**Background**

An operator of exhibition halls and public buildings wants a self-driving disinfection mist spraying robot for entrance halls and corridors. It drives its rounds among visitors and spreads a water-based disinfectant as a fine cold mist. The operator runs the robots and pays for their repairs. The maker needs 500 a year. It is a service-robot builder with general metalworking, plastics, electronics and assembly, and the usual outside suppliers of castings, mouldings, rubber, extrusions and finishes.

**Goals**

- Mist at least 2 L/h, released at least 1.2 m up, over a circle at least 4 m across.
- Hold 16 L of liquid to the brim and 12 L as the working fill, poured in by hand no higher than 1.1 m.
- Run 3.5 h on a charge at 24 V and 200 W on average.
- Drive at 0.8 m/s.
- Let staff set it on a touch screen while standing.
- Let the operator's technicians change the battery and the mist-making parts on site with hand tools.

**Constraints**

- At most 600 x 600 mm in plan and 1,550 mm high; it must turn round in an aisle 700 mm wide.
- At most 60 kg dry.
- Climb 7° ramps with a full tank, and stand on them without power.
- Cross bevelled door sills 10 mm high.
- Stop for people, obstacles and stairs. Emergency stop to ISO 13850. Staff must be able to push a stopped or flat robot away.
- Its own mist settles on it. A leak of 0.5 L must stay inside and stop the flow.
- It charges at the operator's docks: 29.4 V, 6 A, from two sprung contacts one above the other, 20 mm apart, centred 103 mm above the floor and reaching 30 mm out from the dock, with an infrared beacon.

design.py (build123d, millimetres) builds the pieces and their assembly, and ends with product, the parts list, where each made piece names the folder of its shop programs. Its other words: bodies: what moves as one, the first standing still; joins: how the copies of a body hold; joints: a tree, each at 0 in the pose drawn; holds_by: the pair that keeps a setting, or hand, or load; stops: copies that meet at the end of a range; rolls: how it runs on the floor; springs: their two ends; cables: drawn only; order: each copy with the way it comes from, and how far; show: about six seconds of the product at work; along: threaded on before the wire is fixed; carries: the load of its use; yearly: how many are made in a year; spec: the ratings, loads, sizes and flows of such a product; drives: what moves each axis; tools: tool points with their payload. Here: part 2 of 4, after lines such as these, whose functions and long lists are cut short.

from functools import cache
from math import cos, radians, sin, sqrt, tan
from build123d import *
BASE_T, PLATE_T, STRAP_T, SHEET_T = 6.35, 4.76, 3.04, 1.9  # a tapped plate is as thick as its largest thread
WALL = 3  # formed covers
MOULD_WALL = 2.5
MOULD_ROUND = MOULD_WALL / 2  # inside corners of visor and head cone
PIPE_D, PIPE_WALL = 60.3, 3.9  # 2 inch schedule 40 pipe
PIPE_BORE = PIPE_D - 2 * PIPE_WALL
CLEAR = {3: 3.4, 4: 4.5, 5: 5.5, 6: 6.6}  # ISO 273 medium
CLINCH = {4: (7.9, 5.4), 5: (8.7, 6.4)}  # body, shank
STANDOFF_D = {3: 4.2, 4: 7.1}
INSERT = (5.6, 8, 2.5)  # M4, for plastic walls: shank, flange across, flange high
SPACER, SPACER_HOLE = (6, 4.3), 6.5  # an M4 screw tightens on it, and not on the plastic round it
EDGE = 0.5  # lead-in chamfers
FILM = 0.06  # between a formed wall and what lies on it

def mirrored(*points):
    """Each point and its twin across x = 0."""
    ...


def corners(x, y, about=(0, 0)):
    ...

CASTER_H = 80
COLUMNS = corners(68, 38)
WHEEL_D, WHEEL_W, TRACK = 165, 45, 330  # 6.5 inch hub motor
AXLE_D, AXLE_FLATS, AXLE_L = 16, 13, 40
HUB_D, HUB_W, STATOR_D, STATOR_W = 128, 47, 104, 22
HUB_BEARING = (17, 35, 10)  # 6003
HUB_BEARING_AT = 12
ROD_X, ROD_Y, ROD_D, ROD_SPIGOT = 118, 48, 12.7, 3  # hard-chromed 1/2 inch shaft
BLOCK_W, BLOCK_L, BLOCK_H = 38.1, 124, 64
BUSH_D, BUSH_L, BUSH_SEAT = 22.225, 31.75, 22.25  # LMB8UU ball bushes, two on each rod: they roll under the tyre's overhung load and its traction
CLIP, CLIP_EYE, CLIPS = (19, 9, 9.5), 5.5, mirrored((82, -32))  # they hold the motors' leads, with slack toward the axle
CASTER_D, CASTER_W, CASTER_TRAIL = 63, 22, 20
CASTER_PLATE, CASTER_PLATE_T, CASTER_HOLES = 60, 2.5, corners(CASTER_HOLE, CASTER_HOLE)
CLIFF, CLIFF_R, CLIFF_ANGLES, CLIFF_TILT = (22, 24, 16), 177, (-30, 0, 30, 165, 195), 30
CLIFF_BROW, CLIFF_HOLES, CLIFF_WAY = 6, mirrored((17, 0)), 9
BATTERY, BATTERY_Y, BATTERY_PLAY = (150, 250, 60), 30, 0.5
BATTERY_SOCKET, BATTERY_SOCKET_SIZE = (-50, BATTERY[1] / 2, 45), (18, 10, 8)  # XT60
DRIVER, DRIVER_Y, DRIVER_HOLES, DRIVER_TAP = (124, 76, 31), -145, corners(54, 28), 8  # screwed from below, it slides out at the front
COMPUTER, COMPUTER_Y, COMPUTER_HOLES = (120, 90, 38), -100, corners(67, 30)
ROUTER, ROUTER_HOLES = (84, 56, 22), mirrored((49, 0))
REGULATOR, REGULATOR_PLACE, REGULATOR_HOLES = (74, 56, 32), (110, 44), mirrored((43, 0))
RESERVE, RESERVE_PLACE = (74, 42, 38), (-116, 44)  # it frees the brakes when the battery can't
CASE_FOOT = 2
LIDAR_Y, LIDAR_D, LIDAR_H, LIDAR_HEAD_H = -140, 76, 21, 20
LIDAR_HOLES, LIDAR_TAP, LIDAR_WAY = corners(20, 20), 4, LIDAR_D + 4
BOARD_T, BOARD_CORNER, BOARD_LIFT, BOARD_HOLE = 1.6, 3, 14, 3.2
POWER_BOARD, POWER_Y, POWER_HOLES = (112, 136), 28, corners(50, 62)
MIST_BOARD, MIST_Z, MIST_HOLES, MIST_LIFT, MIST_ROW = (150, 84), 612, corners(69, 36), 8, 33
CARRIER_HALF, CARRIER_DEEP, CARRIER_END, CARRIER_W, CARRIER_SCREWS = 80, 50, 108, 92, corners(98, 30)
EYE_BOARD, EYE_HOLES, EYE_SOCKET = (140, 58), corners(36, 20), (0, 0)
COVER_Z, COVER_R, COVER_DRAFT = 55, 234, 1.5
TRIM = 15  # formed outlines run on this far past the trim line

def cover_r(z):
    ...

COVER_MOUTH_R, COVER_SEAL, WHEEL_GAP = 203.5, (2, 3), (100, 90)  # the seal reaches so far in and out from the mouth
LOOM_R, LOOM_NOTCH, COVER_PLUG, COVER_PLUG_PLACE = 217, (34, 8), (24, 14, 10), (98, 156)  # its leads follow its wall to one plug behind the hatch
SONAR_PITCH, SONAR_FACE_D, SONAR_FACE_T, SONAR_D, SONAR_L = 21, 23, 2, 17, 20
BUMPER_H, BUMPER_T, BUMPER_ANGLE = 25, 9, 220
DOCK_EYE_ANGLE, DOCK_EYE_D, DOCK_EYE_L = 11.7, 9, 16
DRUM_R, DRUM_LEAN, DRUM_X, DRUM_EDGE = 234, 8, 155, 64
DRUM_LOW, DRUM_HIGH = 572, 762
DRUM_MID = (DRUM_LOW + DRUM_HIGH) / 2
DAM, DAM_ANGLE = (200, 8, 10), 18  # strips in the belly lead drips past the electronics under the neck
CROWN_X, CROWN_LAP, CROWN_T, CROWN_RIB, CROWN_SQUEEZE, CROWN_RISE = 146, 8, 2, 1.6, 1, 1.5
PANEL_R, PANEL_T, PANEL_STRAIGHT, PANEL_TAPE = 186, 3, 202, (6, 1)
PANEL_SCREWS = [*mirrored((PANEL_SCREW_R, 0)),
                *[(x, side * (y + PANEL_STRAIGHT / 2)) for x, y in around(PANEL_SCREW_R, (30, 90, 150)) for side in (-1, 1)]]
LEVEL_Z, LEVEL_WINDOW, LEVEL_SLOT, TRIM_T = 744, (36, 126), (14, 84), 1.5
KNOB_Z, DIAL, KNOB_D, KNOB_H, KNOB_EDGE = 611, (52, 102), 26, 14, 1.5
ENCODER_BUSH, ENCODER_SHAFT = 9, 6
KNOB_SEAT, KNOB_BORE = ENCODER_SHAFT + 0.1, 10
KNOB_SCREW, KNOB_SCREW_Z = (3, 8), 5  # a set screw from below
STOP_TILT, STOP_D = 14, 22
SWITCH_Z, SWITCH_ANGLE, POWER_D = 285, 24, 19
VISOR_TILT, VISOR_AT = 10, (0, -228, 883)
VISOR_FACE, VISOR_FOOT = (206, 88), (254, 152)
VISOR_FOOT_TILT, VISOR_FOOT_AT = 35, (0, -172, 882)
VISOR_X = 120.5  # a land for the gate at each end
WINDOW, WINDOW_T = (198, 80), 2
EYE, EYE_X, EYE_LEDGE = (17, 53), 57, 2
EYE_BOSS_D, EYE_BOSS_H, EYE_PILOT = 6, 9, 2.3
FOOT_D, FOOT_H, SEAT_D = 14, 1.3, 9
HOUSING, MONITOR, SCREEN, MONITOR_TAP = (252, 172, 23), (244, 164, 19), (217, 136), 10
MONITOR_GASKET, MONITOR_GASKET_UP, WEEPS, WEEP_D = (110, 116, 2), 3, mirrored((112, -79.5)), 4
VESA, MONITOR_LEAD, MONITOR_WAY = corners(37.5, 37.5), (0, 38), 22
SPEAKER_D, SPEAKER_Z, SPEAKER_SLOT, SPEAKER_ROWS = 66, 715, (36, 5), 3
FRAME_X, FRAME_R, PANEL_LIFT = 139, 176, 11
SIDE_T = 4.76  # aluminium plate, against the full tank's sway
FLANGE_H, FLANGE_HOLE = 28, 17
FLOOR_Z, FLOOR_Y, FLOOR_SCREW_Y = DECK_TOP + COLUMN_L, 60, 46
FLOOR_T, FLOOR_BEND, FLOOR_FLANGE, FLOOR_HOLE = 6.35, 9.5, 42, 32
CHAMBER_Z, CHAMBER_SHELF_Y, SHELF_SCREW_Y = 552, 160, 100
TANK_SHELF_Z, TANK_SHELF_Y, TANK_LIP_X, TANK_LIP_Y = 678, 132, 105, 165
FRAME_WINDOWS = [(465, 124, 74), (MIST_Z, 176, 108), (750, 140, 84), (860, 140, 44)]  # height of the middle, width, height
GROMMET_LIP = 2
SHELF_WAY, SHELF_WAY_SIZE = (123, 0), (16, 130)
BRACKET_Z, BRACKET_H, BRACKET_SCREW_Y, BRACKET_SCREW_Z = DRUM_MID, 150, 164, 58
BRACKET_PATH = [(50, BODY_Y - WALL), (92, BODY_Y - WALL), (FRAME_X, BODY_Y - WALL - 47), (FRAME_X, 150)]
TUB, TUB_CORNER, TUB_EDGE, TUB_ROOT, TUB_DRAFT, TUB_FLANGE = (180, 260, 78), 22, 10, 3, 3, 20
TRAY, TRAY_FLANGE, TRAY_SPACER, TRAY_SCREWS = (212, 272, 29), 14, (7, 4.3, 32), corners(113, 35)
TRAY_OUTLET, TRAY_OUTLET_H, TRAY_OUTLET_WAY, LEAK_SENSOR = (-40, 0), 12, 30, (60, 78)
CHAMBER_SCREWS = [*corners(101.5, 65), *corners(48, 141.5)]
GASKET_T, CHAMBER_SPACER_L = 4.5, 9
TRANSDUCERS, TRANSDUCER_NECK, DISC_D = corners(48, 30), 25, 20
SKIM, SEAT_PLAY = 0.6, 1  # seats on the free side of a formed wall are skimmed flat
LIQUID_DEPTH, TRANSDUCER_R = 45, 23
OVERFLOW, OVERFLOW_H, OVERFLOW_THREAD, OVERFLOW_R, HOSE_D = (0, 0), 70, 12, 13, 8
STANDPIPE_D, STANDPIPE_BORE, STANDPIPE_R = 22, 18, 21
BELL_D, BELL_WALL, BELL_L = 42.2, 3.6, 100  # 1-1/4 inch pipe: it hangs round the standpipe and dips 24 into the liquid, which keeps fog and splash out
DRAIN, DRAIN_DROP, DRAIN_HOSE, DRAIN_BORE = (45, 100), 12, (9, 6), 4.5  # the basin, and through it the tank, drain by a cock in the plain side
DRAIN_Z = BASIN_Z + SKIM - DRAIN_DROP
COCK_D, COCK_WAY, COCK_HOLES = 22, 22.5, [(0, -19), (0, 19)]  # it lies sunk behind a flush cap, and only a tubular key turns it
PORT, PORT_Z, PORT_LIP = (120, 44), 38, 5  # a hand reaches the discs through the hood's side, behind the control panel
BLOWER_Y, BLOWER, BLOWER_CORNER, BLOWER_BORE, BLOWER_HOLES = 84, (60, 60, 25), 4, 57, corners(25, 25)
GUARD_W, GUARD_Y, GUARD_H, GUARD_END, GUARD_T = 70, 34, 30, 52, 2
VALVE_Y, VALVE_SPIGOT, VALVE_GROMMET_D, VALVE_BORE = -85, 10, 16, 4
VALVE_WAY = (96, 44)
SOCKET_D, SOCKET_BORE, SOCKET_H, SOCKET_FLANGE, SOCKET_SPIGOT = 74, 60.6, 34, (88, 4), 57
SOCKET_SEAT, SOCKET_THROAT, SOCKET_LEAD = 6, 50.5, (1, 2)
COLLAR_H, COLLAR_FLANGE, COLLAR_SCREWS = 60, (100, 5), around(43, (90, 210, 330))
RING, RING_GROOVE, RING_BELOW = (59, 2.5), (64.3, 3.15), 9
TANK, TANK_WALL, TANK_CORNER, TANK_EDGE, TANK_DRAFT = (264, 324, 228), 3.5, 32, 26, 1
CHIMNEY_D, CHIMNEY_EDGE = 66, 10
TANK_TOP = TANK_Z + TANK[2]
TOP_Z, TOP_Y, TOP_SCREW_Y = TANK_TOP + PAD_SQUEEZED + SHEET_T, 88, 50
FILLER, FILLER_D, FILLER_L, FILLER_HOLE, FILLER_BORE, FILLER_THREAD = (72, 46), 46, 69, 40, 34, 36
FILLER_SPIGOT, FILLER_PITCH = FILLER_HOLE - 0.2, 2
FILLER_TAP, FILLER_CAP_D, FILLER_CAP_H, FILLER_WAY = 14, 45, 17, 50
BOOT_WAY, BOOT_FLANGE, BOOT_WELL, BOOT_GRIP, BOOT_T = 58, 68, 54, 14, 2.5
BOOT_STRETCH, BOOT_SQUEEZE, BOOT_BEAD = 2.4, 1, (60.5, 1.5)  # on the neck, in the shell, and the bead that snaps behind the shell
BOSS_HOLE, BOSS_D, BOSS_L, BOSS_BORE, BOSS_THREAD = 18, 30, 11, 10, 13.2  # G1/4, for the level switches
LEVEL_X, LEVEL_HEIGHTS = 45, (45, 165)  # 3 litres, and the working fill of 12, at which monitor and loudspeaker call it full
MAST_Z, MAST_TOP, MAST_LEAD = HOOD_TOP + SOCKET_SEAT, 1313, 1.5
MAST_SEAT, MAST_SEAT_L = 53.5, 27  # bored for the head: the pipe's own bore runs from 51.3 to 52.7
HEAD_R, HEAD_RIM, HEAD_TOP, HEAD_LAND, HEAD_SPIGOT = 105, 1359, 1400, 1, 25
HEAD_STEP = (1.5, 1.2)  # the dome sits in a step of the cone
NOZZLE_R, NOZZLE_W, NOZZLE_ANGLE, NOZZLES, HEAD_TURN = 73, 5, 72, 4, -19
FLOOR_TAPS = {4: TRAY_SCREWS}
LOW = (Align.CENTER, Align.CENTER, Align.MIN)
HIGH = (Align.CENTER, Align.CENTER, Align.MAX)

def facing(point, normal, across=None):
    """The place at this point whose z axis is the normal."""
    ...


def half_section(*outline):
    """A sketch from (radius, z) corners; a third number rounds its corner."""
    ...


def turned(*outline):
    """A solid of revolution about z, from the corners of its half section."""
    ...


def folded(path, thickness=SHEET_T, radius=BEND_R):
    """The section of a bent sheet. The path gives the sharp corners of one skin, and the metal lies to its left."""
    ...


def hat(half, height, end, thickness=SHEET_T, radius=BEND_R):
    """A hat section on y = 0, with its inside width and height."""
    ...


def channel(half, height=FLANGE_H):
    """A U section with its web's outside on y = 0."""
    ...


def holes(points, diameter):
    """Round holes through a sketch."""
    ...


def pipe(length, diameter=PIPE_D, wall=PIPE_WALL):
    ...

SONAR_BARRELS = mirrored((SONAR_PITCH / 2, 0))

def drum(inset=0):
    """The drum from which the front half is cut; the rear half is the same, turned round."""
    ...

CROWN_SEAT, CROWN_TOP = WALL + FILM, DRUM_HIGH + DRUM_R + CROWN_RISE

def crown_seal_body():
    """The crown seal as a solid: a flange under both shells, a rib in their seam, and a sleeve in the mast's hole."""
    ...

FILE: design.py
def crown_seal_room():
    """The bore that grips the mast, with its lead-in."""
    grip = (PIPE_D - CROWN_SQUEEZE) / 2
    return turned((0, DRUM_HIGH), (grip, DRUM_HIGH), (grip, CROWN_TOP - 1), (grip + EDGE, CROWN_TOP), (0, CROWN_TOP))


def make_crown_seal():
    """Bonded into the front shell; the rear shell comes down on its flange and closes on its rib."""
    with BuildPart() as seal:
        add(crown_seal_body())
        add(crown_seal_room(), mode=Mode.SUBTRACT)
    return seal.part


def make_shell_bracket():
    """Bonded inside a shell, and screwed to the frame from behind the side panel."""
    with BuildPart() as bracket:
        extrude(folded(BRACKET_PATH[::-1]), amount=BRACKET_H / 2, both=True)
        with Locations(*[facing((FRAME_X, BRACKET_SCREW_Y, z), (1, 0, 0)) for z in (-BRACKET_SCREW_Z, BRACKET_SCREW_Z)]):
            Cylinder(CLINCH[4][1] / 2, 4 * SHEET_T, mode=Mode.SUBTRACT)
    return bracket.part


def side_panel():
    with BuildPart() as panel:
        with BuildSketch():
            SlotCenterToCenter(PANEL_STRAIGHT, 2 * PANEL_R, rotation=90)
            add(holes(PANEL_SCREWS, CLEAR[4] + 0.5), mode=Mode.SUBTRACT)
        extrude(amount=PANEL_T)
    return panel.part


COCK = (DRAIN[1], DRAIN_Z - DRUM_MID)


def make_plain_panel():
    """The drain cock's cap lies flush in it"""
    with BuildPart() as panel:
        add(side_panel())
        with Locations(COCK):
            Hole(COCK_D / 2 + 1)
    return panel.part


def make_control_panel():
    with BuildPart() as panel:
        add(side_panel())
        with BuildSketch():
            with Locations((0, LEVEL_Z - DRUM_MID)):
                SlotOverall(LEVEL_SLOT[1], LEVEL_SLOT[0], rotation=90)
            add(holes([(0, KNOB_Z - DRUM_MID)], ENCODER_BUSH + 0.3))
        extrude(amount=PANEL_T, mode=Mode.SUBTRACT)
    return panel.part


def make_level_window():
    with BuildPart() as window:
        with BuildSketch():
            Ellipse(LEVEL_WINDOW[0] / 2, LEVEL_WINDOW[1] / 2)
        extrude(amount=TRIM_T)
    return window.part


def make_dial():
    with BuildPart() as dial:
        with BuildSketch():
            Ellipse(DIAL[0] / 2, DIAL[1] / 2)
            Circle(ENCODER_BUSH / 2 + 0.15, mode=Mode.SUBTRACT)
        extrude(amount=TRIM_T)
    return dial.part


def make_knob():
    with BuildPart() as knob:
        Cylinder(KNOB_D / 2, KNOB_H, align=LOW)
        chamfer(knob.edges().filter_by(GeomType.CIRCLE), KNOB_EDGE)
        Cylinder(KNOB_SEAT / 2, KNOB_BORE, align=LOW, mode=Mode.SUBTRACT)
        with Locations(facing((0, 0, KNOB_SCREW_Z), (0, -1, 0))):
            Cylinder(KNOB_SCREW[0] / 2, KNOB_D, align=LOW, mode=Mode.SUBTRACT)
    return knob.part


# ---------------------------------------------------------------- face and monitor

def leaning(point, tilt):
    return facing(point, (0, -1, 0), (1, 0, 0)) * Rot(-tilt, 0, 0)


FACE_AT = leaning(VISOR_AT, VISOR_TILT)
EYES = mirrored((EYE_X, 0))
VISOR_FLOOR = WINDOW_T + MOULD_WALL


def visor_body(inset=0):
    """The visor as a solid, with its face on z = 0. It runs on into the drum."""
    foot = Plane(FACE_AT.inverse() * leaning(VISOR_FOOT_AT, VISOR_FOOT_TILT))
    with BuildPart() as solid:
        with BuildSketch(foot.offset(-0.1 * inset)):
            SlotOverall(VISOR_FOOT[0] - 2.2 * inset, VISOR_FOOT[1] - 4 * inset)
        with BuildSketch():
            SlotOverall(VISOR_FACE[0] - 2.2 * inset, VISOR_FACE[1] - 2.6 * inset)
        loft(ruled=True)
        if inset:
            split(bisect_by=Plane.XY.offset(-VISOR_FLOOR), keep=Keep.BOTTOM)
            fillet(solid.faces().filter_by(Plane.XY).sort_by(Axis.Z)[-1].edges(), MOULD_ROUND)
        else:
            Box(2 * VISOR_X, 2 * DRUM_R, 2 * DRUM_R, mode=Mode.INTERSECT)
    return solid.part


def visor_seat(inset=0):
    """The drum, seen from the visor."""
    return FACE_AT.inverse() * drum(inset)


def visor_openings():
    """The window's recess and the two slots that the lamps shine through."""
    with BuildPart() as openings:
        with BuildSketch(Plane.XY.offset(-WINDOW_T)):
            SlotOverall(WINDOW[0] + 0.6, WINDOW[1] + 0.6)
        extrude(amount=2 * WINDOW_T, taper=-2)
        with BuildSketch(Plane.XY.offset(-VISOR_FLOOR)):
            with Locations(*EYES):
                RectangleRounded(EYE[0] - 2 * EYE_LEDGE, EYE[1] - 2 * EYE_LEDGE, 1)
        extrude(amount=VISOR_FLOOR, taper=-2)
    return openings.part


def visor_bosses():
    with BuildPart() as bosses:
        with Locations(*[(x, y, -VISOR_FLOOR) for x, y in EYE_HOLES]):
            Cone(EYE_BOSS_D / 2, EYE_BOSS_D / 2 + 0.15, EYE_BOSS_H, align=HIGH)
            Cone(EYE_PILOT / 2 + 0.05, EYE_PILOT / 2 - 0.05, EYE_BOSS_H, align=HIGH, mode=Mode.SUBTRACT)
    return bosses.part


def make_visor():
    with BuildPart() as visor:
        add(visor_body())
        add(visor_body(MOULD_WALL), mode=Mode.SUBTRACT)
        add(visor_seat(), mode=Mode.SUBTRACT)
        add(visor_bosses())
        add(visor_openings(), mode=Mode.SUBTRACT)
    return visor.part


def make_eye_window():
    with BuildPart() as window:
        with BuildSketch():
            SlotOverall(*WINDOW)
            with Locations(*EYES):
                RectangleRounded(EYE[0] + 0.6, EYE[1] + 0.6, 1.8, mode=Mode.SUBTRACT)
        extrude(amount=WINDOW_T)
    return window.part


def make_eye_diffuser():
    with BuildPart() as diffuser:
        with BuildSketch():
            RectangleRounded(*EYE, 1.5)
        extrude(amount=WINDOW_T)
    return diffuser.part


def board(size, screws):
    with BuildPart() as laminate:
        with BuildSketch():
            RectangleRounded(*size, BOARD_CORNER)
            add(holes(screws, BOARD_HOLE), mode=Mode.SUBTRACT)
        extrude(amount=BOARD_T)
    return laminate.part


def make_eye_board():
    return board(EYE_BOARD, EYE_HOLES)


def make_power_board():
    return board(POWER_BOARD, POWER_HOLES)


def make_mist_board():
    return board(MIST_BOARD, MIST_HOLES)


def housing_body(inset=0):
    with BuildPart() as solid:
        with BuildSketch(Plane.XY.offset(HOUSING[2])):
            RectangleRounded(HOUSING[0] - 2 * inset, HOUSING[1] - 2 * inset, 8 - inset)
        extrude(amount=inset - HOUSING[2], taper=1.5)
        fillet(solid.faces().sort_by(Axis.Z)[0].edges(), 3.5 - inset)
        with Locations(*[(x, y, inset) for x, y in VESA]):
            if inset:
                Cone(SEAT_D / 2, SEAT_D / 2 - FOOT_H / 2, FOOT_H, align=LOW, mode=Mode.SUBTRACT)
            else:
                Cone(FOOT_D / 2 - FOOT_H, FOOT_D / 2, FOOT_H, align=HIGH)
    return solid.part


def housing_holes():
    with BuildPart() as pins:
        with BuildSketch(Plane.XY.offset(-FOOT_H)):
            add(holes(VESA, CLEAR[4]))  # VESA 75
        extrude(amount=2 * FOOT_H + MOULD_WALL)
        with Locations(*WEEPS):
            Cylinder(WEEP_D / 2, MOULD_WALL, align=LOW)
        with Locations(MONITOR_LEAD):
            Cylinder(MONITOR_WAY / 2, MOULD_WALL, align=LOW)
    return pins.part


def make_monitor_housing():
    with BuildPart() as housing:
        add(housing_body())
        add(housing_body(MOULD_WALL), mode=Mode.SUBTRACT)
        add(housing_holes(), mode=Mode.SUBTRACT)
    return housing.part


def make_monitor_gasket():
    with BuildPart() as gasket:
        with BuildSketch():
            with Locations((0, MONITOR_GASKET_UP)):
                RectangleRounded(*MONITOR_GASKET[:2], 8)
            add(holes(VESA, FOOT_D + 0.5), mode=Mode.SUBTRACT)
            add(holes([MONITOR_LEAD], MONITOR_WAY), mode=Mode.SUBTRACT)
        extrude(amount=MONITOR_GASKET[2])
    return gasket.part


# ---------------------------------------------------------------- body frame

# height of each cross member's screws, and their distance from the middle
FRAME_ROWS = {"floor": (FLOOR_Z + FLOOR_HOLE, FLOOR_SCREW_Y), "chamber": (CHAMBER_Z - FLANGE_HOLE, SHELF_SCREW_Y),
              "tank": (TANK_SHELF_Z + FLANGE_HOLE, SHELF_SCREW_Y), "top": (TOP_Z - FLANGE_HOLE, TOP_SCREW_Y)}
CARRIER_NUTS = [(y, z + MIST_Z - DRUM_MID) for y, z in CARRIER_SCREWS]
COCK_NUTS = [(COCK[0] + y, COCK[1] + z) for y, z in COCK_HOLES]


def make_side_plate():
    with BuildPart() as plate:
        with BuildSketch():
            SlotCenterToCenter(PANEL_STRAIGHT, 2 * FRAME_R, rotation=90)
            for z, width, height in FRAME_WINDOWS:
                with Locations((0, z - DRUM_MID)):
                    RectangleRounded(width, height, 15, mode=Mode.SUBTRACT)
            add(holes(mirrored(*[(y, z - DRUM_MID) for z, y in FRAME_ROWS.values()]), CLEAR[5]), mode=Mode.SUBTRACT)
            add(holes(corners(BRACKET_SCREW_Y, BRACKET_SCREW_Z), CLEAR[4] + 0.5), mode=Mode.SUBTRACT)
            add(holes(PANEL_SCREWS, STANDOFF_D[4]), mode=Mode.SUBTRACT)
            add(holes(CARRIER_NUTS + COCK_NUTS, CLINCH[4][1]), mode=Mode.SUBTRACT)
            add(holes([COCK], COCK_WAY), mode=Mode.SUBTRACT)
        extrude(amount=SIDE_T)
    return plate.part


def make_board_carrier():
    """Sunk through a window of the side plate, so that the mist board's sockets face the plain panel."""
    with BuildPart() as carrier:
        extrude(Plane.XZ * hat(CARRIER_HALF, CARRIER_DEEP, CARRIER_END), amount=CARRIER_W / 2, both=True)
        with Locations(*CARRIER_SCREWS):
            Hole(CLEAR[4] / 2)
        with Locations(*MIST_HOLES):
            Hole(STANDOFF_D[3] / 2)
    return carrier.part


def cross_member(half, row):
    """A channel between the side plates, flanges up, with a clinch nut hole near each corner."""
    with BuildPart() as member:
        extrude(Plane.XZ * channel(FRAME_X), amount=half, both=True)
        with Locations(*[facing((0, y, FLANGE_HOLE), (1, 0, 0)) for y in (-FRAME_ROWS[row][1], FRAME_ROWS[row][1])]):
            Hole(CLINCH[5][1] / 2)
    return member.part


def make_body_floor():
    """A thick channel of one width, without a notch: it carries the whole body from the side plates in to the columns."""
    section = folded([(-FRAME_X, FLOOR_FLANGE), (-FRAME_X, 0), (FRAME_X, 0), (FRAME_X, FLOOR_FLANGE)], FLOOR_T, FLOOR_BEND)
    with BuildPart() as floor:
        extrude(Plane.XZ * section, amount=FLOOR_Y, both=True)
        with Locations(*[facing((0, y, FLOOR_HOLE), (1, 0, 0)) for y in (-FLOOR_SCREW_Y, FLOOR_SCREW_Y)]):
            Hole(CLINCH[5][1] / 2)
        with BuildSketch():
            add(holes(COLUMNS, CLEAR[6]))
            add(holes([TRAY_OUTLET], TRAY_OUTLET_WAY))
            for size, points in FLOOR_TAPS.items():
                add(holes(points, size))
        extrude(amount=FLOOR_T, mode=Mode.SUBTRACT)
    return floor.part


def make_chamber_shelf():
    """Fitted flanges down; the hood rises through its opening."""
    with BuildPart() as shelf:
        add(cross_member(CHAMBER_SHELF_Y, "chamber"))
        with BuildSketch():
            RectangleRounded(TUB[0] + 8, TUB[1] + 8, TUB_CORNER + 4)
            add(holes(CHAMBER_SCREWS, CLINCH[4][1]))
            with Locations(SHELF_WAY):
                SlotOverall(SHELF_WAY_SIZE[1], SHELF_WAY_SIZE[0], rotation=90)
        extrude(amount=SHEET_T, mode=Mode.SUBTRACT)
    return shelf.part


def make_tank_shelf():
    """A tray whose four lips keep the tank in place."""
    with BuildPart() as shelf:
        add(cross_member(TANK_SHELF_Y, "tank"))
        extrude(Plane.YZ * channel(TANK_LIP_Y), amount=TANK_LIP_X, both=True)
        with BuildSketch():
            Circle(PIPE_D / 2 + 3)
            with Locations((VALVE_WAY[0] / 2 - VALVE_WAY[1] / 2, VALVE_Y)):
                RectangleRounded(*VALVE_WAY, 8)
        extrude(amount=SHEET_T, mode=Mode.SUBTRACT)
    return shelf.part


def make_top_bridge():
    """Fitted flanges down; it presses the tank onto its shelf and carries the mast's collar."""
    with BuildPart() as bridge:
        add(cross_member(TOP_Y, "top"))
        with BuildSketch():
            Circle(PIPE_D / 2 + 2)
            add(holes([(FILLER[0], -FILLER[1])], FILLER_WAY))
            add(holes([(x, -y) for x, y in COLLAR_SCREWS], CLINCH[4][1]))
        extrude(amount=SHEET_T, mode=Mode.SUBTRACT)
    return bridge.part


# ---------------------------------------------------------------- mist chamber, tank, mast and head

def tub_body(size, inset=0, plate=100):
    """A formed tub, mouth down, on a plate whose top is the flange; with an inset, its tool."""
    width, length, height = size
    with BuildPart() as solid:
        with BuildSketch(Plane.XY.offset(WALL - inset)):
            back = inset * (1 / cos(radians(TUB_DRAFT)) - tan(radians(TUB_DRAFT)))
            RectangleRounded(width - 2 * back, length - 2 * back, TUB_CORNER - back)
        extrude(amount=height - WALL, taper=TUB_DRAFT)
        with Locations((0, 0, WALL - inset)):
            Box(width + 2 * plate, length + 2 * plate, TRIM + inset, align=HIGH)
        fillet(solid.faces().sort_by(Axis.Z)[-1].edges(), TUB_EDGE - inset)
        fillet(solid.faces().filter_by(Plane.XY).sort_by(Axis.Z)[1].inner_wires()[0].edges(), TUB_ROOT + inset)
    return solid.part


def tub(size, flange):
    with BuildPart() as skin:
        add(tub_body(size, 0, flange))
        add(tub_body(size, WALL), mode=Mode.SUBTRACT)
    return skin.part


def chamber_half(openings, seats):
    with BuildPart() as half:
        add(tub(TUB, TUB_FLANGE))
        with BuildSketch():
            for points, diameter in [*openings, (CHAMBER_SCREWS, SPACER_HOLE)]:
                add(holes(points, diameter))
        extrude(amount=TUB[2], mode=Mode.SUBTRACT)
        extrude(Plane.XY.offset(TUB[2]) * seats, amount=-SKIM, mode=Mode.SUBTRACT)
    return half.part


BASIN_OVERFLOW, BASIN_DRAIN = [[(x, -y)] for x, y in (OVERFLOW, DRAIN)]  # the basin is fitted mouth up


def basin_seats(inset=0):
    with BuildSketch() as seats:
        for points, radius in ((TRANSDUCERS, TRANSDUCER_R), (BASIN_OVERFLOW, STANDPIPE_R), (BASIN_DRAIN, OVERFLOW_R)):
            add(holes(points, 2 * (radius + SEAT_PLAY - inset)))
    return seats.sketch


def blower_seat(inset=0):
    with BuildSketch() as seat:
        with Locations((0, BLOWER_Y)):
            RectangleRounded(*[side + 2 * (SEAT_PLAY - inset) for side in BLOWER[:2]], BLOWER_CORNER)
    return seat.sketch


BASIN_OPENINGS = [(TRANSDUCERS + BASIN_OVERFLOW, TRANSDUCER_NECK + 0.6), (BASIN_DRAIN, OVERFLOW_THREAD + 0.5)]
HOOD_OPENINGS = [([(0, 0)], SOCKET_SPIGOT + 0.4), ([(0, BLOWER_Y)], PIPE_BORE), ([(0, VALVE_Y)], VALVE_GROMMET_D),
                 ([(x, y + BLOWER_Y) for x, y in BLOWER_HOLES], CLEAR[4])]


def make_basin():
    return chamber_half(BASIN_OPENINGS, basin_seats())


def make_hood():
    with BuildPart() as hood:
        add(chamber_half(HOOD_OPENINGS, blower_seat()))
        with BuildSketch(Plane.YZ):
            with Locations((0, PORT_Z)):
                SlotOverall(*PORT)
        extrude(amount=-TUB[0], mode=Mode.SUBTRACT)
    return hood.part


TRAY_HOLES = [*[(Pos(x, y, WALL), CLEAR[4] + 0.5) for x, y in TRAY_SCREWS], (Pos(TRAY_OUTLET[0], -TRAY_OUTLET[1], TRAY[2]), OVERFLOW_THREAD + 0.5)]


def make_drip_tray():
    with BuildPart() as tray:
        add(tub(TRAY, TRAY_FLANGE))
        with Locations(*[Location((x, y, 0), (180, 0, 0)) for x, y in TRAY_SCREWS]):
            CounterSinkHole(CLEAR[4] / 2, 4.5, counter_sink_angle=90)  # flush, as the transducers pass 3 over the rim
        for place, diameter in TRAY_HOLES:
            with Locations(place):
                Hole(diameter / 2)
    return tray.part


def make_chamber_gasket():
    with BuildPart() as gasket:
        with BuildSketch():
            RectangleRounded(TUB[0] + 2 * TUB_FLANGE, TUB[1] + 2 * TUB_FLANGE, 6)
            RectangleRounded(TUB[0] + 6, TUB[1] + 6, TUB_CORNER + 3, mode=Mode.SUBTRACT)
            add(holes(CHAMBER_SCREWS, SPACER[0]), mode=Mode.SUBTRACT)
        extrude(amount=GASKET_T)
    return gasket.part


def make_splash_guard():
    """Hangs under the outlet: the air must go round it, and large drops fall back."""
    with BuildPart() as guard:
        extrude(Plane.YZ * hat(GUARD_Y, GUARD_H, GUARD_END, GUARD_T), amount=GUARD_W / 2, both=True)
    return guard.part


def make_overflow_bell():
    """Cemented under the splash guard, which closes its top."""
    return pipe(BELL_L, BELL_D, BELL_WALL)


def pipe_holder(height, flange):
    """A flanged sleeve for the mast, with a lead-in and a groove for its O-ring."""
    with BuildPart() as sleeve:
        Cylinder(flange[0] / 2, flange[1], align=LOW)
        Cylinder(SOCKET_D / 2, height, align=LOW)
        with Locations((0, 0, height)):
            Cone(SOCKET_BORE / 2, SOCKET_BORE / 2 + SOCKET_LEAD[0], SOCKET_LEAD[1], align=HIGH, mode=Mode.SUBTRACT)
        with Locations((0, 0, height - RING_BELOW)):
            Cylinder(RING_GROOVE[0] / 2, RING_GROOVE[1], mode=Mode.SUBTRACT)
    return sleeve.part


def make_mist_socket():
    with BuildPart() as socket:
        add(pipe_holder(SOCKET_H, SOCKET_FLANGE))
        Cylinder(SOCKET_SPIGOT / 2, WALL, align=HIGH)
        with Locations((0, 0, SOCKET_SEAT)):
            Cylinder(SOCKET_BORE / 2, SOCKET_H, align=LOW, mode=Mode.SUBTRACT)
        Hole(SOCKET_THROAT / 2)
    return socket.part


def make_mast_collar():
    with BuildPart() as collar:
        add(pipe_holder(COLLAR_H, COLLAR_FLANGE))
        Hole(SOCKET_BORE / 2)
        with Locations(*COLLAR_SCREWS):
            Hole(CLEAR[4] / 2)
    return collar.part


def tank_body(inset=0):
    """The tank as a solid, with the mast's passage; it is widest at z = 0, where the mould parts."""
    width, length, height = TANK
    half = height / 2 - inset
    flare = half * tan(radians(2 * TANK_DRAFT))
    with BuildPart() as solid:
        with BuildSketch():
            RectangleRounded(width - 2 * inset, length - 2 * inset, TANK_CORNER - inset)
        extrude(amount=half, taper=TANK_DRAFT)
        fillet(solid.faces().sort_by(Axis.Z)[-1].edges(), TANK_EDGE - inset)
        Cone(CHIMNEY_D / 2 + inset, CHIMNEY_D / 2 + inset + flare, half, align=LOW, mode=Mode.SUBTRACT)
        fillet(solid.faces().sort_by(Axis.Z)[-1].inner_wires()[0].edges(), CHIMNEY_EDGE - inset)
        mirror(about=Plane.XY)
    return solid.part


def on_tank_back(height):
    """A place on the tank's rear wall, which leans in from the parting, looking outward."""
    z, lean = height - TANK[2] / 2, tan(radians(TANK_DRAFT))
    return facing((LEVEL_X, TANK[1] / 2 - abs(z) * lean, z), (0, 1, lean if z > 0 else -lean))


TANK_BOSSES = [Location((0, VALVE_Y, -TANK[2] / 2), (180, 0, 0)), *[on_tank_back(height) for height in LEVEL_HEIGHTS]]
TANK_HOLES = [(Pos(*FILLER, TANK[2] / 2), FILLER_HOLE), *[(place, BOSS_HOLE) for place in TANK_BOSSES]]


def make_tank():
    with BuildPart() as tank:
        add(tank_body())
        add(tank_body(TANK_WALL), mode=Mode.SUBTRACT)
        for place, diameter in TANK_HOLES:
            with Locations(place):
                Cylinder(diameter / 2, 4 * TANK_WALL, mode=Mode.SUBTRACT)
    return tank.part


def make_filler_neck():
    """Spin-welded into the tank; M36 x 2 at its mouth."""
    with BuildPart() as neck:
        Cylinder(FILLER_D / 2, FILLER_L, align=LOW)
        Cylinder(FILLER_SPIGOT / 2, TANK_WALL, align=HIGH)
        with Locations((0, 0, FILLER_L)):
            CounterBoreHole(FILLER_BORE / 2, FILLER_THREAD / 2, FILLER_TAP)
    return neck.part


FILLER_AT = Pos(*FILLER, TANK_TOP + FILLER_L)


def boot_seat(out=0):
    """The rear half's drum, seen from the filler's mouth."""
    return FILLER_AT.inverse() * Rot(0, 0, 180) * drum(-FILM - out)

def boot_body():
    """The filler boot as a solid: sleeve, well, bead and flange; z = 0 is the neck's mouth."""
    sleeve, well, behind = (FILLER_D - BOOT_STRETCH) / 2 + BOOT_T, (BOOT_WAY + BOOT_SQUEEZE) / 2, WALL + 2 * FILM
    with BuildPart() as bead:
        Cylinder(BOOT_BEAD[0] / 2, FILLER_L)
        add(boot_seat(-behind), mode=Mode.INTERSECT)
        add(boot_seat(-behind - BOOT_BEAD[1]), mode=Mode.SUBTRACT)
    with BuildPart() as boot:
        Cylinder(BOOT_FLANGE / 2, FILLER_L)
        add(boot_seat(), mode=Mode.SUBTRACT)
        add(turned((0, -BOOT_GRIP), (sleeve, -BOOT_GRIP), (sleeve, -1 - BOOT_T), (well, 1 - BOOT_T), (well, FILLER_L / 2), (0, FILLER_L / 2)))
        add(bead.part)
        add(boot_seat(BOOT_T), mode=Mode.INTERSECT)
    return boot.part


def boot_room():
    grip = (FILLER_D - BOOT_STRETCH) / 2
    return turned((0, -BOOT_GRIP), (grip, -BOOT_GRIP), (grip, -1), (BOOT_WELL / 2, 0.5), (BOOT_WELL / 2, FILLER_L / 2), (0, FILLER_L / 2))


def make_filler_boot():
    """Seals the filler neck to the shell: what is spilt runs into the tank or down the outside."""
    with BuildPart() as boot:
        add(boot_body())
        add(boot_room(), mode=Mode.SUBTRACT)
    return boot.part


def make_mast():
    """Its foot is chamfered to pass the two O-rings; its top is bored for the head's spigot, and chamfered clear of the spigot's root."""
    length, seat = MAST_TOP - MAST_Z, MAST_SEAT / 2
    with BuildPart() as mast:
        add(pipe(length))
        chamfer(mast.edges().filter_by(GeomType.CIRCLE).group_by(Axis.Z)[0].sort_by(SortBy.RADIUS)[-1], MAST_LEAD)
        with Locations((0, 0, length)):
            add(turned((0, 0), (seat + MAST_LEAD, 0), (seat, -MAST_LEAD), (seat, -MAST_SEAT_L), (0, -MAST_SEAT_L)), mode=Mode.SUBTRACT)
    return mast.part


def head_cone_outline():
    """The cone's section, from the spigot's end round by the outside; z = 0 is the mast's top."""
    rise, spigot = HEAD_RIM - MAST_TOP, MAST_SEAT / 2 - 0.05
    slope = (HEAD_R - PIPE_D / 2) / (rise - HEAD_LAND)
    inner = lambda z: PIPE_D / 2 + slope * z - MOULD_WALL * sqrt(1 + slope ** 2)
    step_r, step_z = HEAD_R - 2 * HEAD_STEP[0], rise - HEAD_STEP[1]
    outside = [(spigot - 0.4, -HEAD_SPIGOT), (spigot, 0, MOULD_ROUND), (PIPE_D / 2, 0), (HEAD_R, rise - HEAD_LAND), (HEAD_R, rise)]
    inside = [(step_r, rise), (step_r - 0.05, step_z), (inner(step_z), step_z), (inner(3), 3),
              (spigot - MOULD_WALL + 0.6, 2, MOULD_ROUND + MOULD_WALL), (spigot - MOULD_WALL, -HEAD_SPIGOT)]
    return outside, inside


def make_head_cone():
    outside, inside = head_cone_outline()
    with BuildPart() as cone:
        revolve(Plane.XZ * half_section(*outside, *inside), axis=Axis.Z)
    return cone.part


DOME_H = HEAD_TOP - HEAD_RIM
DOME_R = (HEAD_R ** 2 + (DOME_H - HEAD_LAND) ** 2) / (2 * (DOME_H - HEAD_LAND))


def dome_body(inset=0):
    """The dome as a solid, on its rim at z = 0, with the lip that centres it; with an inset, the room inside."""
    lip, low = HEAD_R - 2 * HEAD_STEP[0] - 0.3, 0.2 - HEAD_STEP[1]
    edge = lip - 2 if inset else HEAD_R
    top = DOME_H - DOME_R + sqrt((DOME_R - inset) ** 2 - edge ** 2)
    foot = [(edge + 0.05, low)] if inset else [(edge, 0), (lip, 0), (lip - 0.05, low)]
    with BuildPart() as solid:
        with BuildSketch(Plane.XZ):
            with BuildLine():
                RadiusArc((0, DOME_H - inset), (edge, top), DOME_R - inset)
                Polyline((edge, top), *foot, (0, low), (0, DOME_H - inset))
            make_face()
        revolve(axis=Axis.Z)
    return solid.part


def dome_nozzles():
    """Curved slots, wider toward the outside."""
    with BuildPart() as slot:
        with BuildSketch(Plane.XZ):
            Polygon((NOZZLE_R - NOZZLE_W / 2, 0), (NOZZLE_R + NOZZLE_W / 2, 0), (NOZZLE_R + NOZZLE_W / 2 + 0.7, DOME_H), (NOZZLE_R - NOZZLE_W / 2 - 0.7, DOME_H), align=None)
        revolve(axis=Axis.Z, revolution_arc=NOZZLE_ANGLE)
    with BuildPart() as slots:
        with PolarLocations(0, NOZZLES, start_angle=-NOZZLE_ANGLE / 2):
            add(slot.part)
    return slots.part


def make_head_dome():
    with BuildPart() as dome:
        add(dome_body())
        add(dome_body(MOULD_WALL), mode=Mode.SUBTRACT)
        add(dome_nozzles(), mode=Mode.SUBTRACT)
    return dome.part


# ---------------------------------------------------------------- standard parts

SCREW_HEADS = {"ISO7380": {3: (5.7, 1.65, 2), 4: (7.6, 2.2, 2.5), 5: (9.5, 2.75, 3), 6: (10.5, 3.3, 4)},  # head across, high, key
               "ISO4762": {6: (10, 6, 5)}, "TAPPING": {2.9: (5.5, 2.4, 2)}, "ISO10642": {4: (9, 2.48, 2.5)}}


@cache
def make_screw(standard, size, length):
    across, high, key = SCREW_HEADS[standard][size]
    r, tip = across / 2, 0.1 * size
    shank = [(0, -length), (size / 2 - tip, -length), (size / 2, tip - length)]
    if standard == "TAPPING":
        shank = [(0, -length), (tip, -length), (size / 2, 0.8 * size - length)]
    top = 0 if standard == "ISO10642" else high
    with BuildPart() as screw:
        with BuildSketch(Plane.XZ):
            with BuildLine():
                if standard == "ISO10642":
                    Polyline(*shank, (size / 2, -high), (r, 0), (0, 0), close=True)
                elif standard == "ISO4762":
                    Polyline(*shank, (size / 2, 0), (r, 0), (r, high - tip), (r - tip, high), (0, high), close=True)
                else:
                    rim = high * (0.15 if standard == "ISO7380" else 0.4)
                    Polyline((0.45 * r, high), (0, high), *shank, (size / 2, 0), (r, 0), (r, rim))
                    RadiusArc((0.45 * r, high), (r, rim), r)
            make_face()
        revolve(axis=Axis.Z)
        with BuildSketch(Plane.XY.offset(top)):
            RegularPolygon(key / 2, 6, major_radius=False)
        extrude(amount=-0.55 * high, mode=Mode.SUBTRACT)
    return screw.part


def make_set_screw(size, length):
    with BuildPart() as screw:
        Cylinder(size / 2, length, align=HIGH)
        chamfer(screw.edges().sort_by(Axis.Z)[0], 0.12 * size)
        with BuildSketch():
            RegularPolygon(size / 4, 6, major_radius=False)
        extrude(amount=-size, mode=Mode.SUBTRACT)
    return screw.part


def make_nut(size, flats, height):
    with BuildPart() as nut:
        with BuildSketch():
            RegularPolygon(flats / 2, 6, major_radius=False)
            Circle(size / 2, mode=Mode.SUBTRACT)
        extrude(amount=height)
    return nut.part


def make_lock_nut():
    """ISO 10511 M4."""
    with BuildPart() as nut:
        add(make_nut(4, 7, 3.2))
        add(turned((2, 3.2), (3.3, 3.2), (3.3, 4.5), (2.8, 5), (2, 5)))
    return nut.part


def make_clinch_nut(size):
    body, shank = CLINCH[size]
    return turned((size / 2, 2), (body / 2, 2), (body / 2, 0), (shank / 2, 0), (shank / 2, -0.9), (size / 2, -0.9))


def make_insert():
    """Bonded in from behind the wall; z = 0 is the face of its flange that bears."""
    shank, flange, height = INSERT[0] / 2 - 0.03, INSERT[1] / 2, INSERT[2]
    return turned((2, height), (flange, height), (flange, 0), (shank, 0), (shank, 0.1 - WALL), (2, 0.1 - WALL))


def make_ring(outside, inside, height):
    """A standoff, spacer, washer or plain rubber ring."""
    with BuildPart() as ring:
        Cylinder(outside / 2, height, align=LOW)
        Hole(inside / 2)
    return ring.part


def make_o_ring(bore, cord):
    with BuildPart() as ring:
        Torus((bore + cord) / 2, cord / 2)
    return ring.part


def make_grommet(bore, hole, wall, lip=GROMMET_LIP):
    """z = 0 is the wall's underside."""
    r = hole / 2
    return turned((bore / 2, -lip), (r + lip, -lip), (r + lip, 0), (r, 0), (r, wall), (r + lip, wall), (r + lip, wall + lip), (bore / 2, wall + lip))


def make_valve_grommet():
    """Its bell mouth leads the valve's spigot in; z = 0 is the wall's underside."""
    bore, rim, top = VALVE_SPIGOT / 2 - 0.2, VALVE_GROMMET_D / 2 + GROMMET_LIP, WALL + GROMMET_LIP
    with BuildPart() as grommet:
        add(make_grommet(2 * bore, VALVE_GROMMET_D, WALL))
        add(turned((bore, top), (rim, top), (rim + 3, top + 6), (rim + 1.5, top + 6)))
    return grommet.part


def make_port_plug():
    """z = 0 is the wall's outside."""
    with BuildPart() as plug:
        for z, grow, height in ((-WALL - GROMMET_LIP, GROMMET_LIP, GROMMET_LIP), (-WALL, 0.2, WALL), (0, PORT_LIP, GROMMET_LIP)):
            with BuildSketch(Plane.XY.offset(z)):
                SlotOverall(*[side + 2 * grow for side in PORT])
            extrude(amount=height)
        with BuildSketch():
            SlotOverall(*[side - 2 * WALL for side in PORT])
        extrude(amount=-WALL - GROMMET_LIP, mode=Mode.SUBTRACT)
    return plug.part


def make_dam():
    with BuildPart() as strip:
        Box(*DAM, align=LOW)
        fillet(strip.edges().filter_by(Axis.X).group_by(Axis.Z)[-1], 3)
    return strip.part


def make_cover_seal():
    """Edge trim round the base cover's mouth, which closes on the slot cover; z = 0 is the cover's top."""
    lip, r = COVER_SEAL[0], COVER_MOUTH_R
    return turned((r - lip, -lip), (r, -lip), (r, 0), (r + COVER_SEAL[1], 0), (r + COVER_SEAL[1], lip / 2), (r, lip), (r - lip, lip))


def make_panel_seal():
    """Tape round the edge of a side panel's back; z = 0 is that face."""
    width, thickness = PANEL_TAPE
    with BuildPart() as tape:
        with BuildSketch():
            SlotCenterToCenter(PANEL_STRAIGHT, 2 * PANEL_R, rotation=90)
            SlotCenterToCenter(PANEL_STRAIGHT, 2 * (PANEL_R - width), rotation=90, mode=Mode.SUBTRACT)
        extrude(amount=-thickness)
    return tape.part


def make_edge_grommet(width, length, wall):
    """A strip laid round a slot's edge; z = 0 is the wall's underside."""
    with BuildPart() as strip:
        for z, grow, height in ((-GROMMET_LIP, 2 * GROMMET_LIP, GROMMET_LIP), (0, 0, wall), (wall, 2 * GROMMET_LIP, GROMMET_LIP)):
            with BuildSketch(Plane.XY.offset(z)):
                SlotOverall(length + grow, width + grow, rotation=90)
                SlotOverall(length - GROMMET_LIP, width - GROMMET_LIP, rotation=90, mode=Mode.SUBTRACT)
            extrude(amount=height)
    return strip.part


def make_cable_clip():
    foot, width, height = CLIP
    with BuildPart() as clip:
        Box(foot, foot, 2, align=LOW)
        Box(width, width, height, align=LOW)
        with Locations((0, 0, CLIP_EYE)):
            Cylinder(2.7, width, rotation=(90, 0, 0), mode=Mode.SUBTRACT)
    return clip.part


def make_bush():
    with BuildPart() as bush:
        Cylinder(BUSH_D / 2, BUSH_L, align=HIGH)
        chamfer(bush.edges().filter_by(GeomType.CIRCLE), EDGE)
        Hole(ROD_D / 2 + 0.03)
    return bush.part


# ---------------------------------------------------------------- bought units

AXLE_SHOULDER = ROD_X + BLOCK_W / 2 - TRACK / 2
AXLE_END = AXLE_SHOULDER - AXLE_L


def make_hub_stator():
    """Hollow axle with two flats, and the wound stator with its encoder. z = 0 is the wheel's middle, +z outward."""
    seat, end = HUB_BEARING[0] / 2, HUB_BEARING_AT + HUB_BEARING[2]
    with BuildPart() as stator:
        add(turned((0, AXLE_END), (AXLE_D / 2, AXLE_END), (AXLE_D / 2, AXLE_SHOULDER), (11, AXLE_SHOULDER), (11, -end), (seat, -end),
                   (seat, -HUB_BEARING_AT), (11, -HUB_BEARING_AT), (11, -3), (32, -3), (32, -STATOR_W / 2), (STATOR_D / 2, -STATOR_W / 2),
                   (STATOR_D / 2, STATOR_W / 2), (32, STATOR_W / 2), (32, 3), (11, 3), (11, HUB_BEARING_AT), (seat, HUB_BEARING_AT), (seat, end - 1), (0, end - 1)))
        with Locations(*[(0, side * (AXLE_FLATS / 2 + 2), AXLE_END) for side in (-1, 1)]):
            Box(AXLE_D, 4, AXLE_L, align=LOW, mode=Mode.SUBTRACT)
        with PolarLocations(STATOR_D / 2 - 6, 27):
            Box(14, 3, STATOR_W, mode=Mode.SUBTRACT)
        with Locations((0, 0, AXLE_END)):
            Cylinder(3.5, 12, align=LOW, mode=Mode.SUBTRACT)
    return stator.part


def make_hub_bearing():
    return make_ring(HUB_BEARING[1], HUB_BEARING[0] + 0.06, HUB_BEARING[2])


def make_hub_brake():
    """Magnet, springs and armature of the holding brake, on the axle; without current it presses on the inner side cover"""
    face, back = 5.3 - HUB_W / 2, -STATOR_W / 2 - 0.2
    return turned((11, -3), (31.5, -3), (31.5, back), (50, back), (50, face), (25, face), (23, back - 0.3), (11, back - 0.3))


def make_hub_rotor():
    """Magnet ring and both side covers."""
    seat, half, end = HUB_BEARING[1] / 2, HUB_W / 2, HUB_BEARING_AT + HUB_BEARING[2]
    gap = STATOR_D / 2 + 0.6
    return turned((0, half + 1), (24, half + 1), (28, half - 1), (HUB_D / 2 - 6, half - 1), (HUB_D / 2 - 4, half), (HUB_D / 2, half), (HUB_D / 2, -half),
                  (HUB_D / 2 - 4, -half), (HUB_D / 2 - 6, 1 - half), (28, 1 - half), (24, -half - 1), (14, -half - 1), (14, -end), (seat, -end),
                  (seat, -HUB_BEARING_AT), (22, -HUB_BEARING_AT), (24, 5 - half), (gap + 4, 5 - half), (gap + 4, -STATOR_W / 2), (gap, -STATOR_W / 2),
                  (gap, STATOR_W / 2), (gap + 4, STATOR_W / 2), (gap + 4, half - 5), (24, half - 5), (22, HUB_BEARING_AT), (seat, HUB_BEARING_AT), (seat, end), (0, end))


def make_tyre():
    with BuildPart() as tyre:
        Cylinder(WHEEL_D / 2, WHEEL_W)
        fillet(tyre.edges().filter_by(GeomType.CIRCLE), 9)
        Hole(HUB_D / 2)
        with Locations((0, 0, -7), (0, 0, 7)):
            add(turned((WHEEL_D / 2 - 2, -1), (WHEEL_D, -1), (WHEEL_D, 1), (WHEEL_D / 2 - 2, 1)), mode=Mode.SUBTRACT)
    return tyre.part


CASTER_RACE_R, CASTER_RACE_Z, CASTER_AXLE_Z = 19, -7, CASTER_D / 2 - CASTER_H


def make_caster_plate():
    """z = 0 is the face that bears on the base plate."""
    with BuildPart() as plate:
        with BuildSketch():
            RectangleRounded(CASTER_PLATE, CASTER_PLATE, 6)
            add(holes(CASTER_HOLES, CLEAR[6]), mode=Mode.SUBTRACT)
        extrude(amount=-CASTER_PLATE_T)
        add(turned((0, -1), (CASTER_RACE_R, -1), (CASTER_RACE_R, CASTER_RACE_Z), (5, CASTER_RACE_Z), (5, CASTER_RACE_Z - 3.1),
                   (9, CASTER_RACE_Z - 3.1), (9, CASTER_RACE_Z - 5), (0, CASTER_RACE_Z - 5)))
    return plate.part


def make_caster_fork():
    with BuildPart() as fork:
        with BuildSketch(Plane.YZ):
            Polygon((-14, CASTER_RACE_Z - 1), (CASTER_TRAIL - 8, CASTER_AXLE_Z - 6), (CASTER_TRAIL + 8, CASTER_AXLE_Z - 6), (CASTER_TRAIL + 8, CASTER_AXLE_Z + 6), (14, CASTER_RACE_Z - 1), align=None)
        extrude(amount=CASTER_W / 2 + 2.5, both=True)
        Box(CASTER_W + 1, 2 * CASTER_D, 4 * CASTER_H, mode=Mode.SUBTRACT)
        add(turned((5.05, CASTER_RACE_Z), (CASTER_RACE_R, CASTER_RACE_Z), (CASTER_RACE_R, CASTER_RACE_Z - 3), (5.05, CASTER_RACE_Z - 3)))
        with Locations((0, CASTER_TRAIL, CASTER_AXLE_Z)):
            Cylinder(4, CASTER_W + 9, rotation=(0, 90, 0))
    return fork.part


def make_caster_wheel():
    with BuildPart() as wheel:
        Cylinder(CASTER_D / 2, CASTER_W)
        fillet(wheel.edges().filter_by(GeomType.CIRCLE), 4)
        Hole(4.05)
    return wheel.part


SOCKET = (12, 9, 6)  # a keyed plug in its socket


def boxed_unit(size, foot_holes=(), sockets=(), fins=0):
    """A cased unit on a flat foot, with its plugs on top, and cooling fins on its +y (1) or -y (-1) side."""
    with BuildPart() as unit:
        with BuildSketch():
            RectangleRounded(*size[:2], 4)
        extrude(amount=size[2])
        if fins:
            with Locations((0, fins * size[1] * 0.3, size[2])):
                with GridLocations(9, 0, 12, 1):
                    Box(4, size[1] * 0.4, 5, align=HIGH, mode=Mode.SUBTRACT)
        if foot_holes:
            with BuildSketch():
                RectangleRounded(2 * max(x for x, _ in foot_holes) + 12, size[1], 3)
                add(holes(foot_holes, CLEAR[4]), mode=Mode.SUBTRACT)
            extrude(amount=CASE_FOOT)
        with Locations(*[(x, y, size[2]) for x, y in sockets]):
            Box(*SOCKET, align=LOW)
    return unit.part


DRIVER_SOCKETS = {"right": (-48, 30), "left": (48, 30), "supply": (8, 28), "bus": (-28, 30), "bumper": (28, 30), "enable": (-10, 30)}
COMPUTER_SOCKETS = {name: (13 * k, 37) for k, name in enumerate(("status", "router", "supply", "lidar", "drives", "sensors", "sonars", "hatch", "body"), -4)}
FLOOR_SOCKET = (0, -COMPUTER[1] / 2, 18)  # on the computer's front, for the drop sensors
REGULATOR_SOCKETS = {"in": (22, 0), "out": (-22, 0)}
ROUTER_SOCKETS = {"supply": (24, 18), "network": (-24, 18)}


def make_driver():
    with BuildPart() as driver:
        add(boxed_unit(DRIVER, sockets=DRIVER_SOCKETS.values(), fins=-1))
        with Locations(*DRIVER_HOLES):
            Cylinder(2, DRIVER_TAP, align=LOW, mode=Mode.SUBTRACT)
    return driver.part


def make_computer():
    with BuildPart() as computer:
        add(boxed_unit(COMPUTER, COMPUTER_HOLES, COMPUTER_SOCKETS.values(), fins=-1))
        with Locations(facing(FLOOR_SOCKET, (0, -1, 0), (1, 0, 0))):
            Box(*SOCKET, align=LOW)
    return computer.part


def make_router():
    return boxed_unit(ROUTER, ROUTER_HOLES, ROUTER_SOCKETS.values())


def make_regulator():
    return boxed_unit(REGULATOR, REGULATOR_HOLES, REGULATOR_SOCKETS.values())


def make_reserve_pack():
    return boxed_unit(RESERVE, REGULATOR_HOLES, [(0, 0)])


def make_cover_plug():
    """Both halves, mated, on their adhesive base."""
    with BuildPart() as plug:
        Box(*COVER_PLUG, align=LOW)
        chamfer(plug.edges().filter_by(Axis.X).group_by(Axis.Z)[-1], 1)
    return plug.part


def make_battery():
    with BuildPart() as pack:
        Box(*BATTERY, align=LOW)
        fillet(pack.edges().filter_by(Axis.Z), 6)
        fillet(pack.faces().sort_by(Axis.Z)[-1].edges(), 3)
        with Locations(facing(BATTERY_SOCKET, (0, 1, 0), (1, 0, 0))):
            Box(*BATTERY_SOCKET_SIZE, align=LOW)
    return pack.part


def make_cliff_sensor():
    """z = 0 bears under the deck; it looks toward -y and down, and its lead leaves upward through a boot."""
    width, length, height = CLIFF
    with BuildPart() as sensor:
        with BuildSketch(Plane.YZ):
            Polygon((length / 2, 0), (-length / 2, 0), (-length / 2, -CLIFF_BROW), (-length / 2 + (height - CLIFF_BROW) * tan(radians(CLIFF_TILT)), -height), (length / 2, -height), align=None)
        extrude(amount=width / 2, both=True)
        with BuildSketch():
            SlotOverall(2 * CLIFF_HOLES[1][0] + 10, 10)
            add(holes(CLIFF_HOLES, CLEAR[4]), mode=Mode.SUBTRACT)
        extrude(amount=-CASE_FOOT)
        Cylinder(CLIFF_WAY / 2 - 0.5, PLATE_T, align=LOW)
    return sensor.part


def make_dock_eye():
    """z = 0 is behind its rim."""
    r = DOCK_EYE_D / 2
    return turned((0, -DOCK_EYE_L), (r - 0.1, -DOCK_EYE_L), (r - 0.1, 0), (r + 1.5, 0), (r + 1.5, 1.5), (r - 1, 3), (0, 3.5))


def make_lidar_base():
    with BuildPart() as base:
        Cylinder(LIDAR_D / 2, LIDAR_H, align=LOW)
        add(turned((0, LIDAR_H), (10, LIDAR_H), (10, LIDAR_H + 7), (13, LIDAR_H + 7), (13, LIDAR_H + 9), (0, LIDAR_H + 9)))
        with Locations(*LIDAR_HOLES):
            Cylinder(1.5, LIDAR_TAP, align=LOW, mode=Mode.SUBTRACT)
    return base.part


def make_lidar_head():
    with BuildPart() as head:
        add(turned((10.05, 0.5), (LIDAR_D / 2 - 1, 0.5), (LIDAR_D / 2 - 1, LIDAR_HEAD_H - 3), (LIDAR_D / 2 - 4, LIDAR_HEAD_H), (0, LIDAR_HEAD_H),
                   (0, 9.1), (13.5, 9.1), (13.5, 6.9), (10.05, 6.9)))
        with Locations(*[facing((x, -LIDAR_D / 2 + 7, LIDAR_HEAD_H / 2), (0, -1, 0)) for x in (-9, 9)]):
            Cylinder(5, 10, align=LOW, mode=Mode.SUBTRACT)
    return head.part


def make_sonar():
    """Sender and receiver side by side in rubber sleeves; z = 0 is behind their rims."""
    with BuildPart() as sonar:
        with Locations(*SONAR_BARRELS):
            Cylinder(SONAR_FACE_D / 2, SONAR_FACE_T, align=LOW)
            Cylinder(SONAR_D / 2 - 0.1, SONAR_L, align=HIGH)
        with Locations(*[(x, y, SONAR_FACE_T) for x, y in SONAR_BARRELS]):
            add(turned((5, 0), (5, -1), (7.5, -1), (8.5, 0)), mode=Mode.SUBTRACT)
    return sonar.part


def make_bumper(angle, depth):
    """A length of switching safety edge, laid round the cover."""
    top = COVER_Z + BUMPER_H
    with BuildPart() as bumper:
        with BuildSketch(Plane.XZ.rotated((0, 0, -90 - angle / 2))) as section:
            Polygon((COVER_R, COVER_Z), (COVER_R + depth, COVER_Z), (COVER_R + depth, top), (cover_r(top), top), align=None)
            fillet(section.vertices().group_by(Axis.X)[-1], 5)
        revolve(axis=Axis.Z, revolution_arc=angle)
    return bumper.part


SWITCH_L, SWITCH_NUT_H = 32, 5
STOP_SAG, POWER_SAG, RELEASE_SAG = 0.4, 0.55, 0.32  # the nuts bear with their rims on the hollow side of a wall


def make_stop_button():
    """Latching, normally closed; z = 0 is the panel's face."""
    r = STOP_D / 2
    return turned((0, -SWITCH_L), (r - 1, -SWITCH_L), (r - 1, -16), (r, -16), (r, 0), (15, 0), (15, 4), (10, 6), (10, 12), (18, 14), (18, 21), (14, 25), (0, 26))


def make_push_switch():
    r = POWER_D / 2
    return turned((0, -SWITCH_L), (r - 1, -SWITCH_L), (r - 1, -16), (r, -16), (r, 0), (r + 2, 0), (r + 1, 2), (r - 2, 2), (r - 2, 3), (0, 3))


ENCODER_L = 12


def make_encoder():
    """z = 0 is the panel's back."""
    with BuildPart() as encoder:
        Box(16, 16, ENCODER_L, align=HIGH)
        Cylinder(ENCODER_BUSH / 2, 8, align=LOW)
        with Locations((0, 0, -6)):
            Cylinder(ENCODER_SHAFT / 2 + 0.05, 20, align=LOW, mode=Mode.SUBTRACT)
            Cylinder(5, 2.2, align=LOW, mode=Mode.SUBTRACT)
    return encoder.part


KNOB_LIFT = 8.5


def make_encoder_shaft():
    r = ENCODER_SHAFT / 2
    return turned((0, -5.9), (4.8, -5.9), (4.8, -3.9), (r, -3.9), (r, KNOB_LIFT + KNOB_BORE - 1.5), (r - 0.5, KNOB_LIFT + KNOB_BORE - 1), (0, KNOB_LIFT + KNOB_BORE - 1))


def make_monitor():
    with BuildPart() as monitor:
        with BuildSketch():
            RectangleRounded(*MONITOR[:2], 5)
        extrude(amount=MONITOR[2])
        chamfer(monitor.faces().sort_by(Axis.Z)[0].edges(), 1.5)
        with Locations((0, 0, MONITOR[2])):
            Box(*SCREEN, 0.6, align=HIGH, mode=Mode.SUBTRACT)
        with Locations(*VESA):
            Cylinder(2, MONITOR_TAP, align=LOW, mode=Mode.SUBTRACT)
        with Locations(MONITOR_LEAD):
            Box(*SOCKET, align=HIGH)
    return monitor.part


SPEAKER_L = 24


def make_speaker():
    """z = 0 is its gasket's face."""
    r = SPEAKER_D / 2
    return turned((0, 8), (10, 9), (r - 4, 2), (r - 4, 0), (r, 0), (r, 3), (17, 14), (17, SPEAKER_L), (0, SPEAKER_L))


TRANSDUCER_H, TRANSDUCER_SEAL = 24, (30, 2.5)


def make_transducer():
    """Ceramic disc, holder and finned driver in one, with its socket among the fins; z = 0 bears under the basin's floor."""
    neck, groove = TRANSDUCER_NECK / 2, TRANSDUCER_SEAL[0] / 2
    with BuildPart() as unit:
        add(turned((0, 6), (DISC_D / 2, 6), (DISC_D / 2, 11), (neck, 11), (neck, 0), (groove, 0), (groove, -2), (groove + 3.3, -2), (groove + 3.3, 0),
                   (TRANSDUCER_R, 0), (TRANSDUCER_R, -TRANSDUCER_H), (0, -TRANSDUCER_H)))
        with Locations((0, 0, -TRANSDUCER_H)):
            with GridLocations(0, 7, 1, 6):
                Box(2 * TRANSDUCER_R, 3, 9, align=LOW, mode=Mode.SUBTRACT)
            Box(*SOCKET[:2], 9, align=LOW)
    return unit.part


OVERFLOW_SEAL, OVERFLOW_NUT, OVERFLOW_L = (16, 2), (32, 6), 24
STANDPIPE_FLANGE, STANDPIPE_THREAD_L, STANDPIPE_GROOVE = 5, 10, (3.3, 2)


def make_standpipe():
    """It has a plain tail below; z = 0 bears on the floor that it passes."""
    bore, tube, neck, groove = STANDPIPE_BORE / 2, STANDPIPE_D / 2, TRANSDUCER_NECK / 2, TRANSDUCER_SEAL[0] / 2
    width, depth = STANDPIPE_GROOVE
    return turned((bore, OVERFLOW_H), (tube, OVERFLOW_H), (tube, STANDPIPE_FLANGE), (STANDPIPE_R, STANDPIPE_FLANGE), (STANDPIPE_R, 0),
                  (groove + width, 0), (groove + width, depth), (groove, depth), (groove, 0),
                  (neck, 0), (neck, -STANDPIPE_THREAD_L), (tube, -STANDPIPE_THREAD_L), (tube, -OVERFLOW_L), (bore, -OVERFLOW_L))


BARB_D, BARB_L, ELBOW_H, ELBOW_TAP, WASTE_H = 6.6, 14, 17, 7, 1.5
HOSE_CLIP = (11, DRAIN_HOSE[0] - 0.3, 6)


def barb():
    """A hose tail that stands on z = 0."""
    return turned((0, 0), (BARB_D / 2, 0), (BARB_D / 2, BARB_L - 3), (BARB_D / 2 - 0.5, BARB_L), (0, BARB_L))


def make_drain_waste():
    """A hollow screw with a flat rim, which draws the elbow up to the basin; z = 0 bears on the basin's floor."""
    neck, end = OVERFLOW_THREAD / 2, SKIM - WALL - ELBOW_TAP + 1
    with BuildPart() as waste:
        add(turned((0, WASTE_H), (neck + 3, WASTE_H), (neck + 4, 0.5), (neck + 4, 0), (neck, 0), (neck, end), (0, end)))
        with BuildSketch():
            RegularPolygon(3, 6, major_radius=False)
        extrude(amount=-2 * end, both=True, mode=Mode.SUBTRACT)
    return waste.part
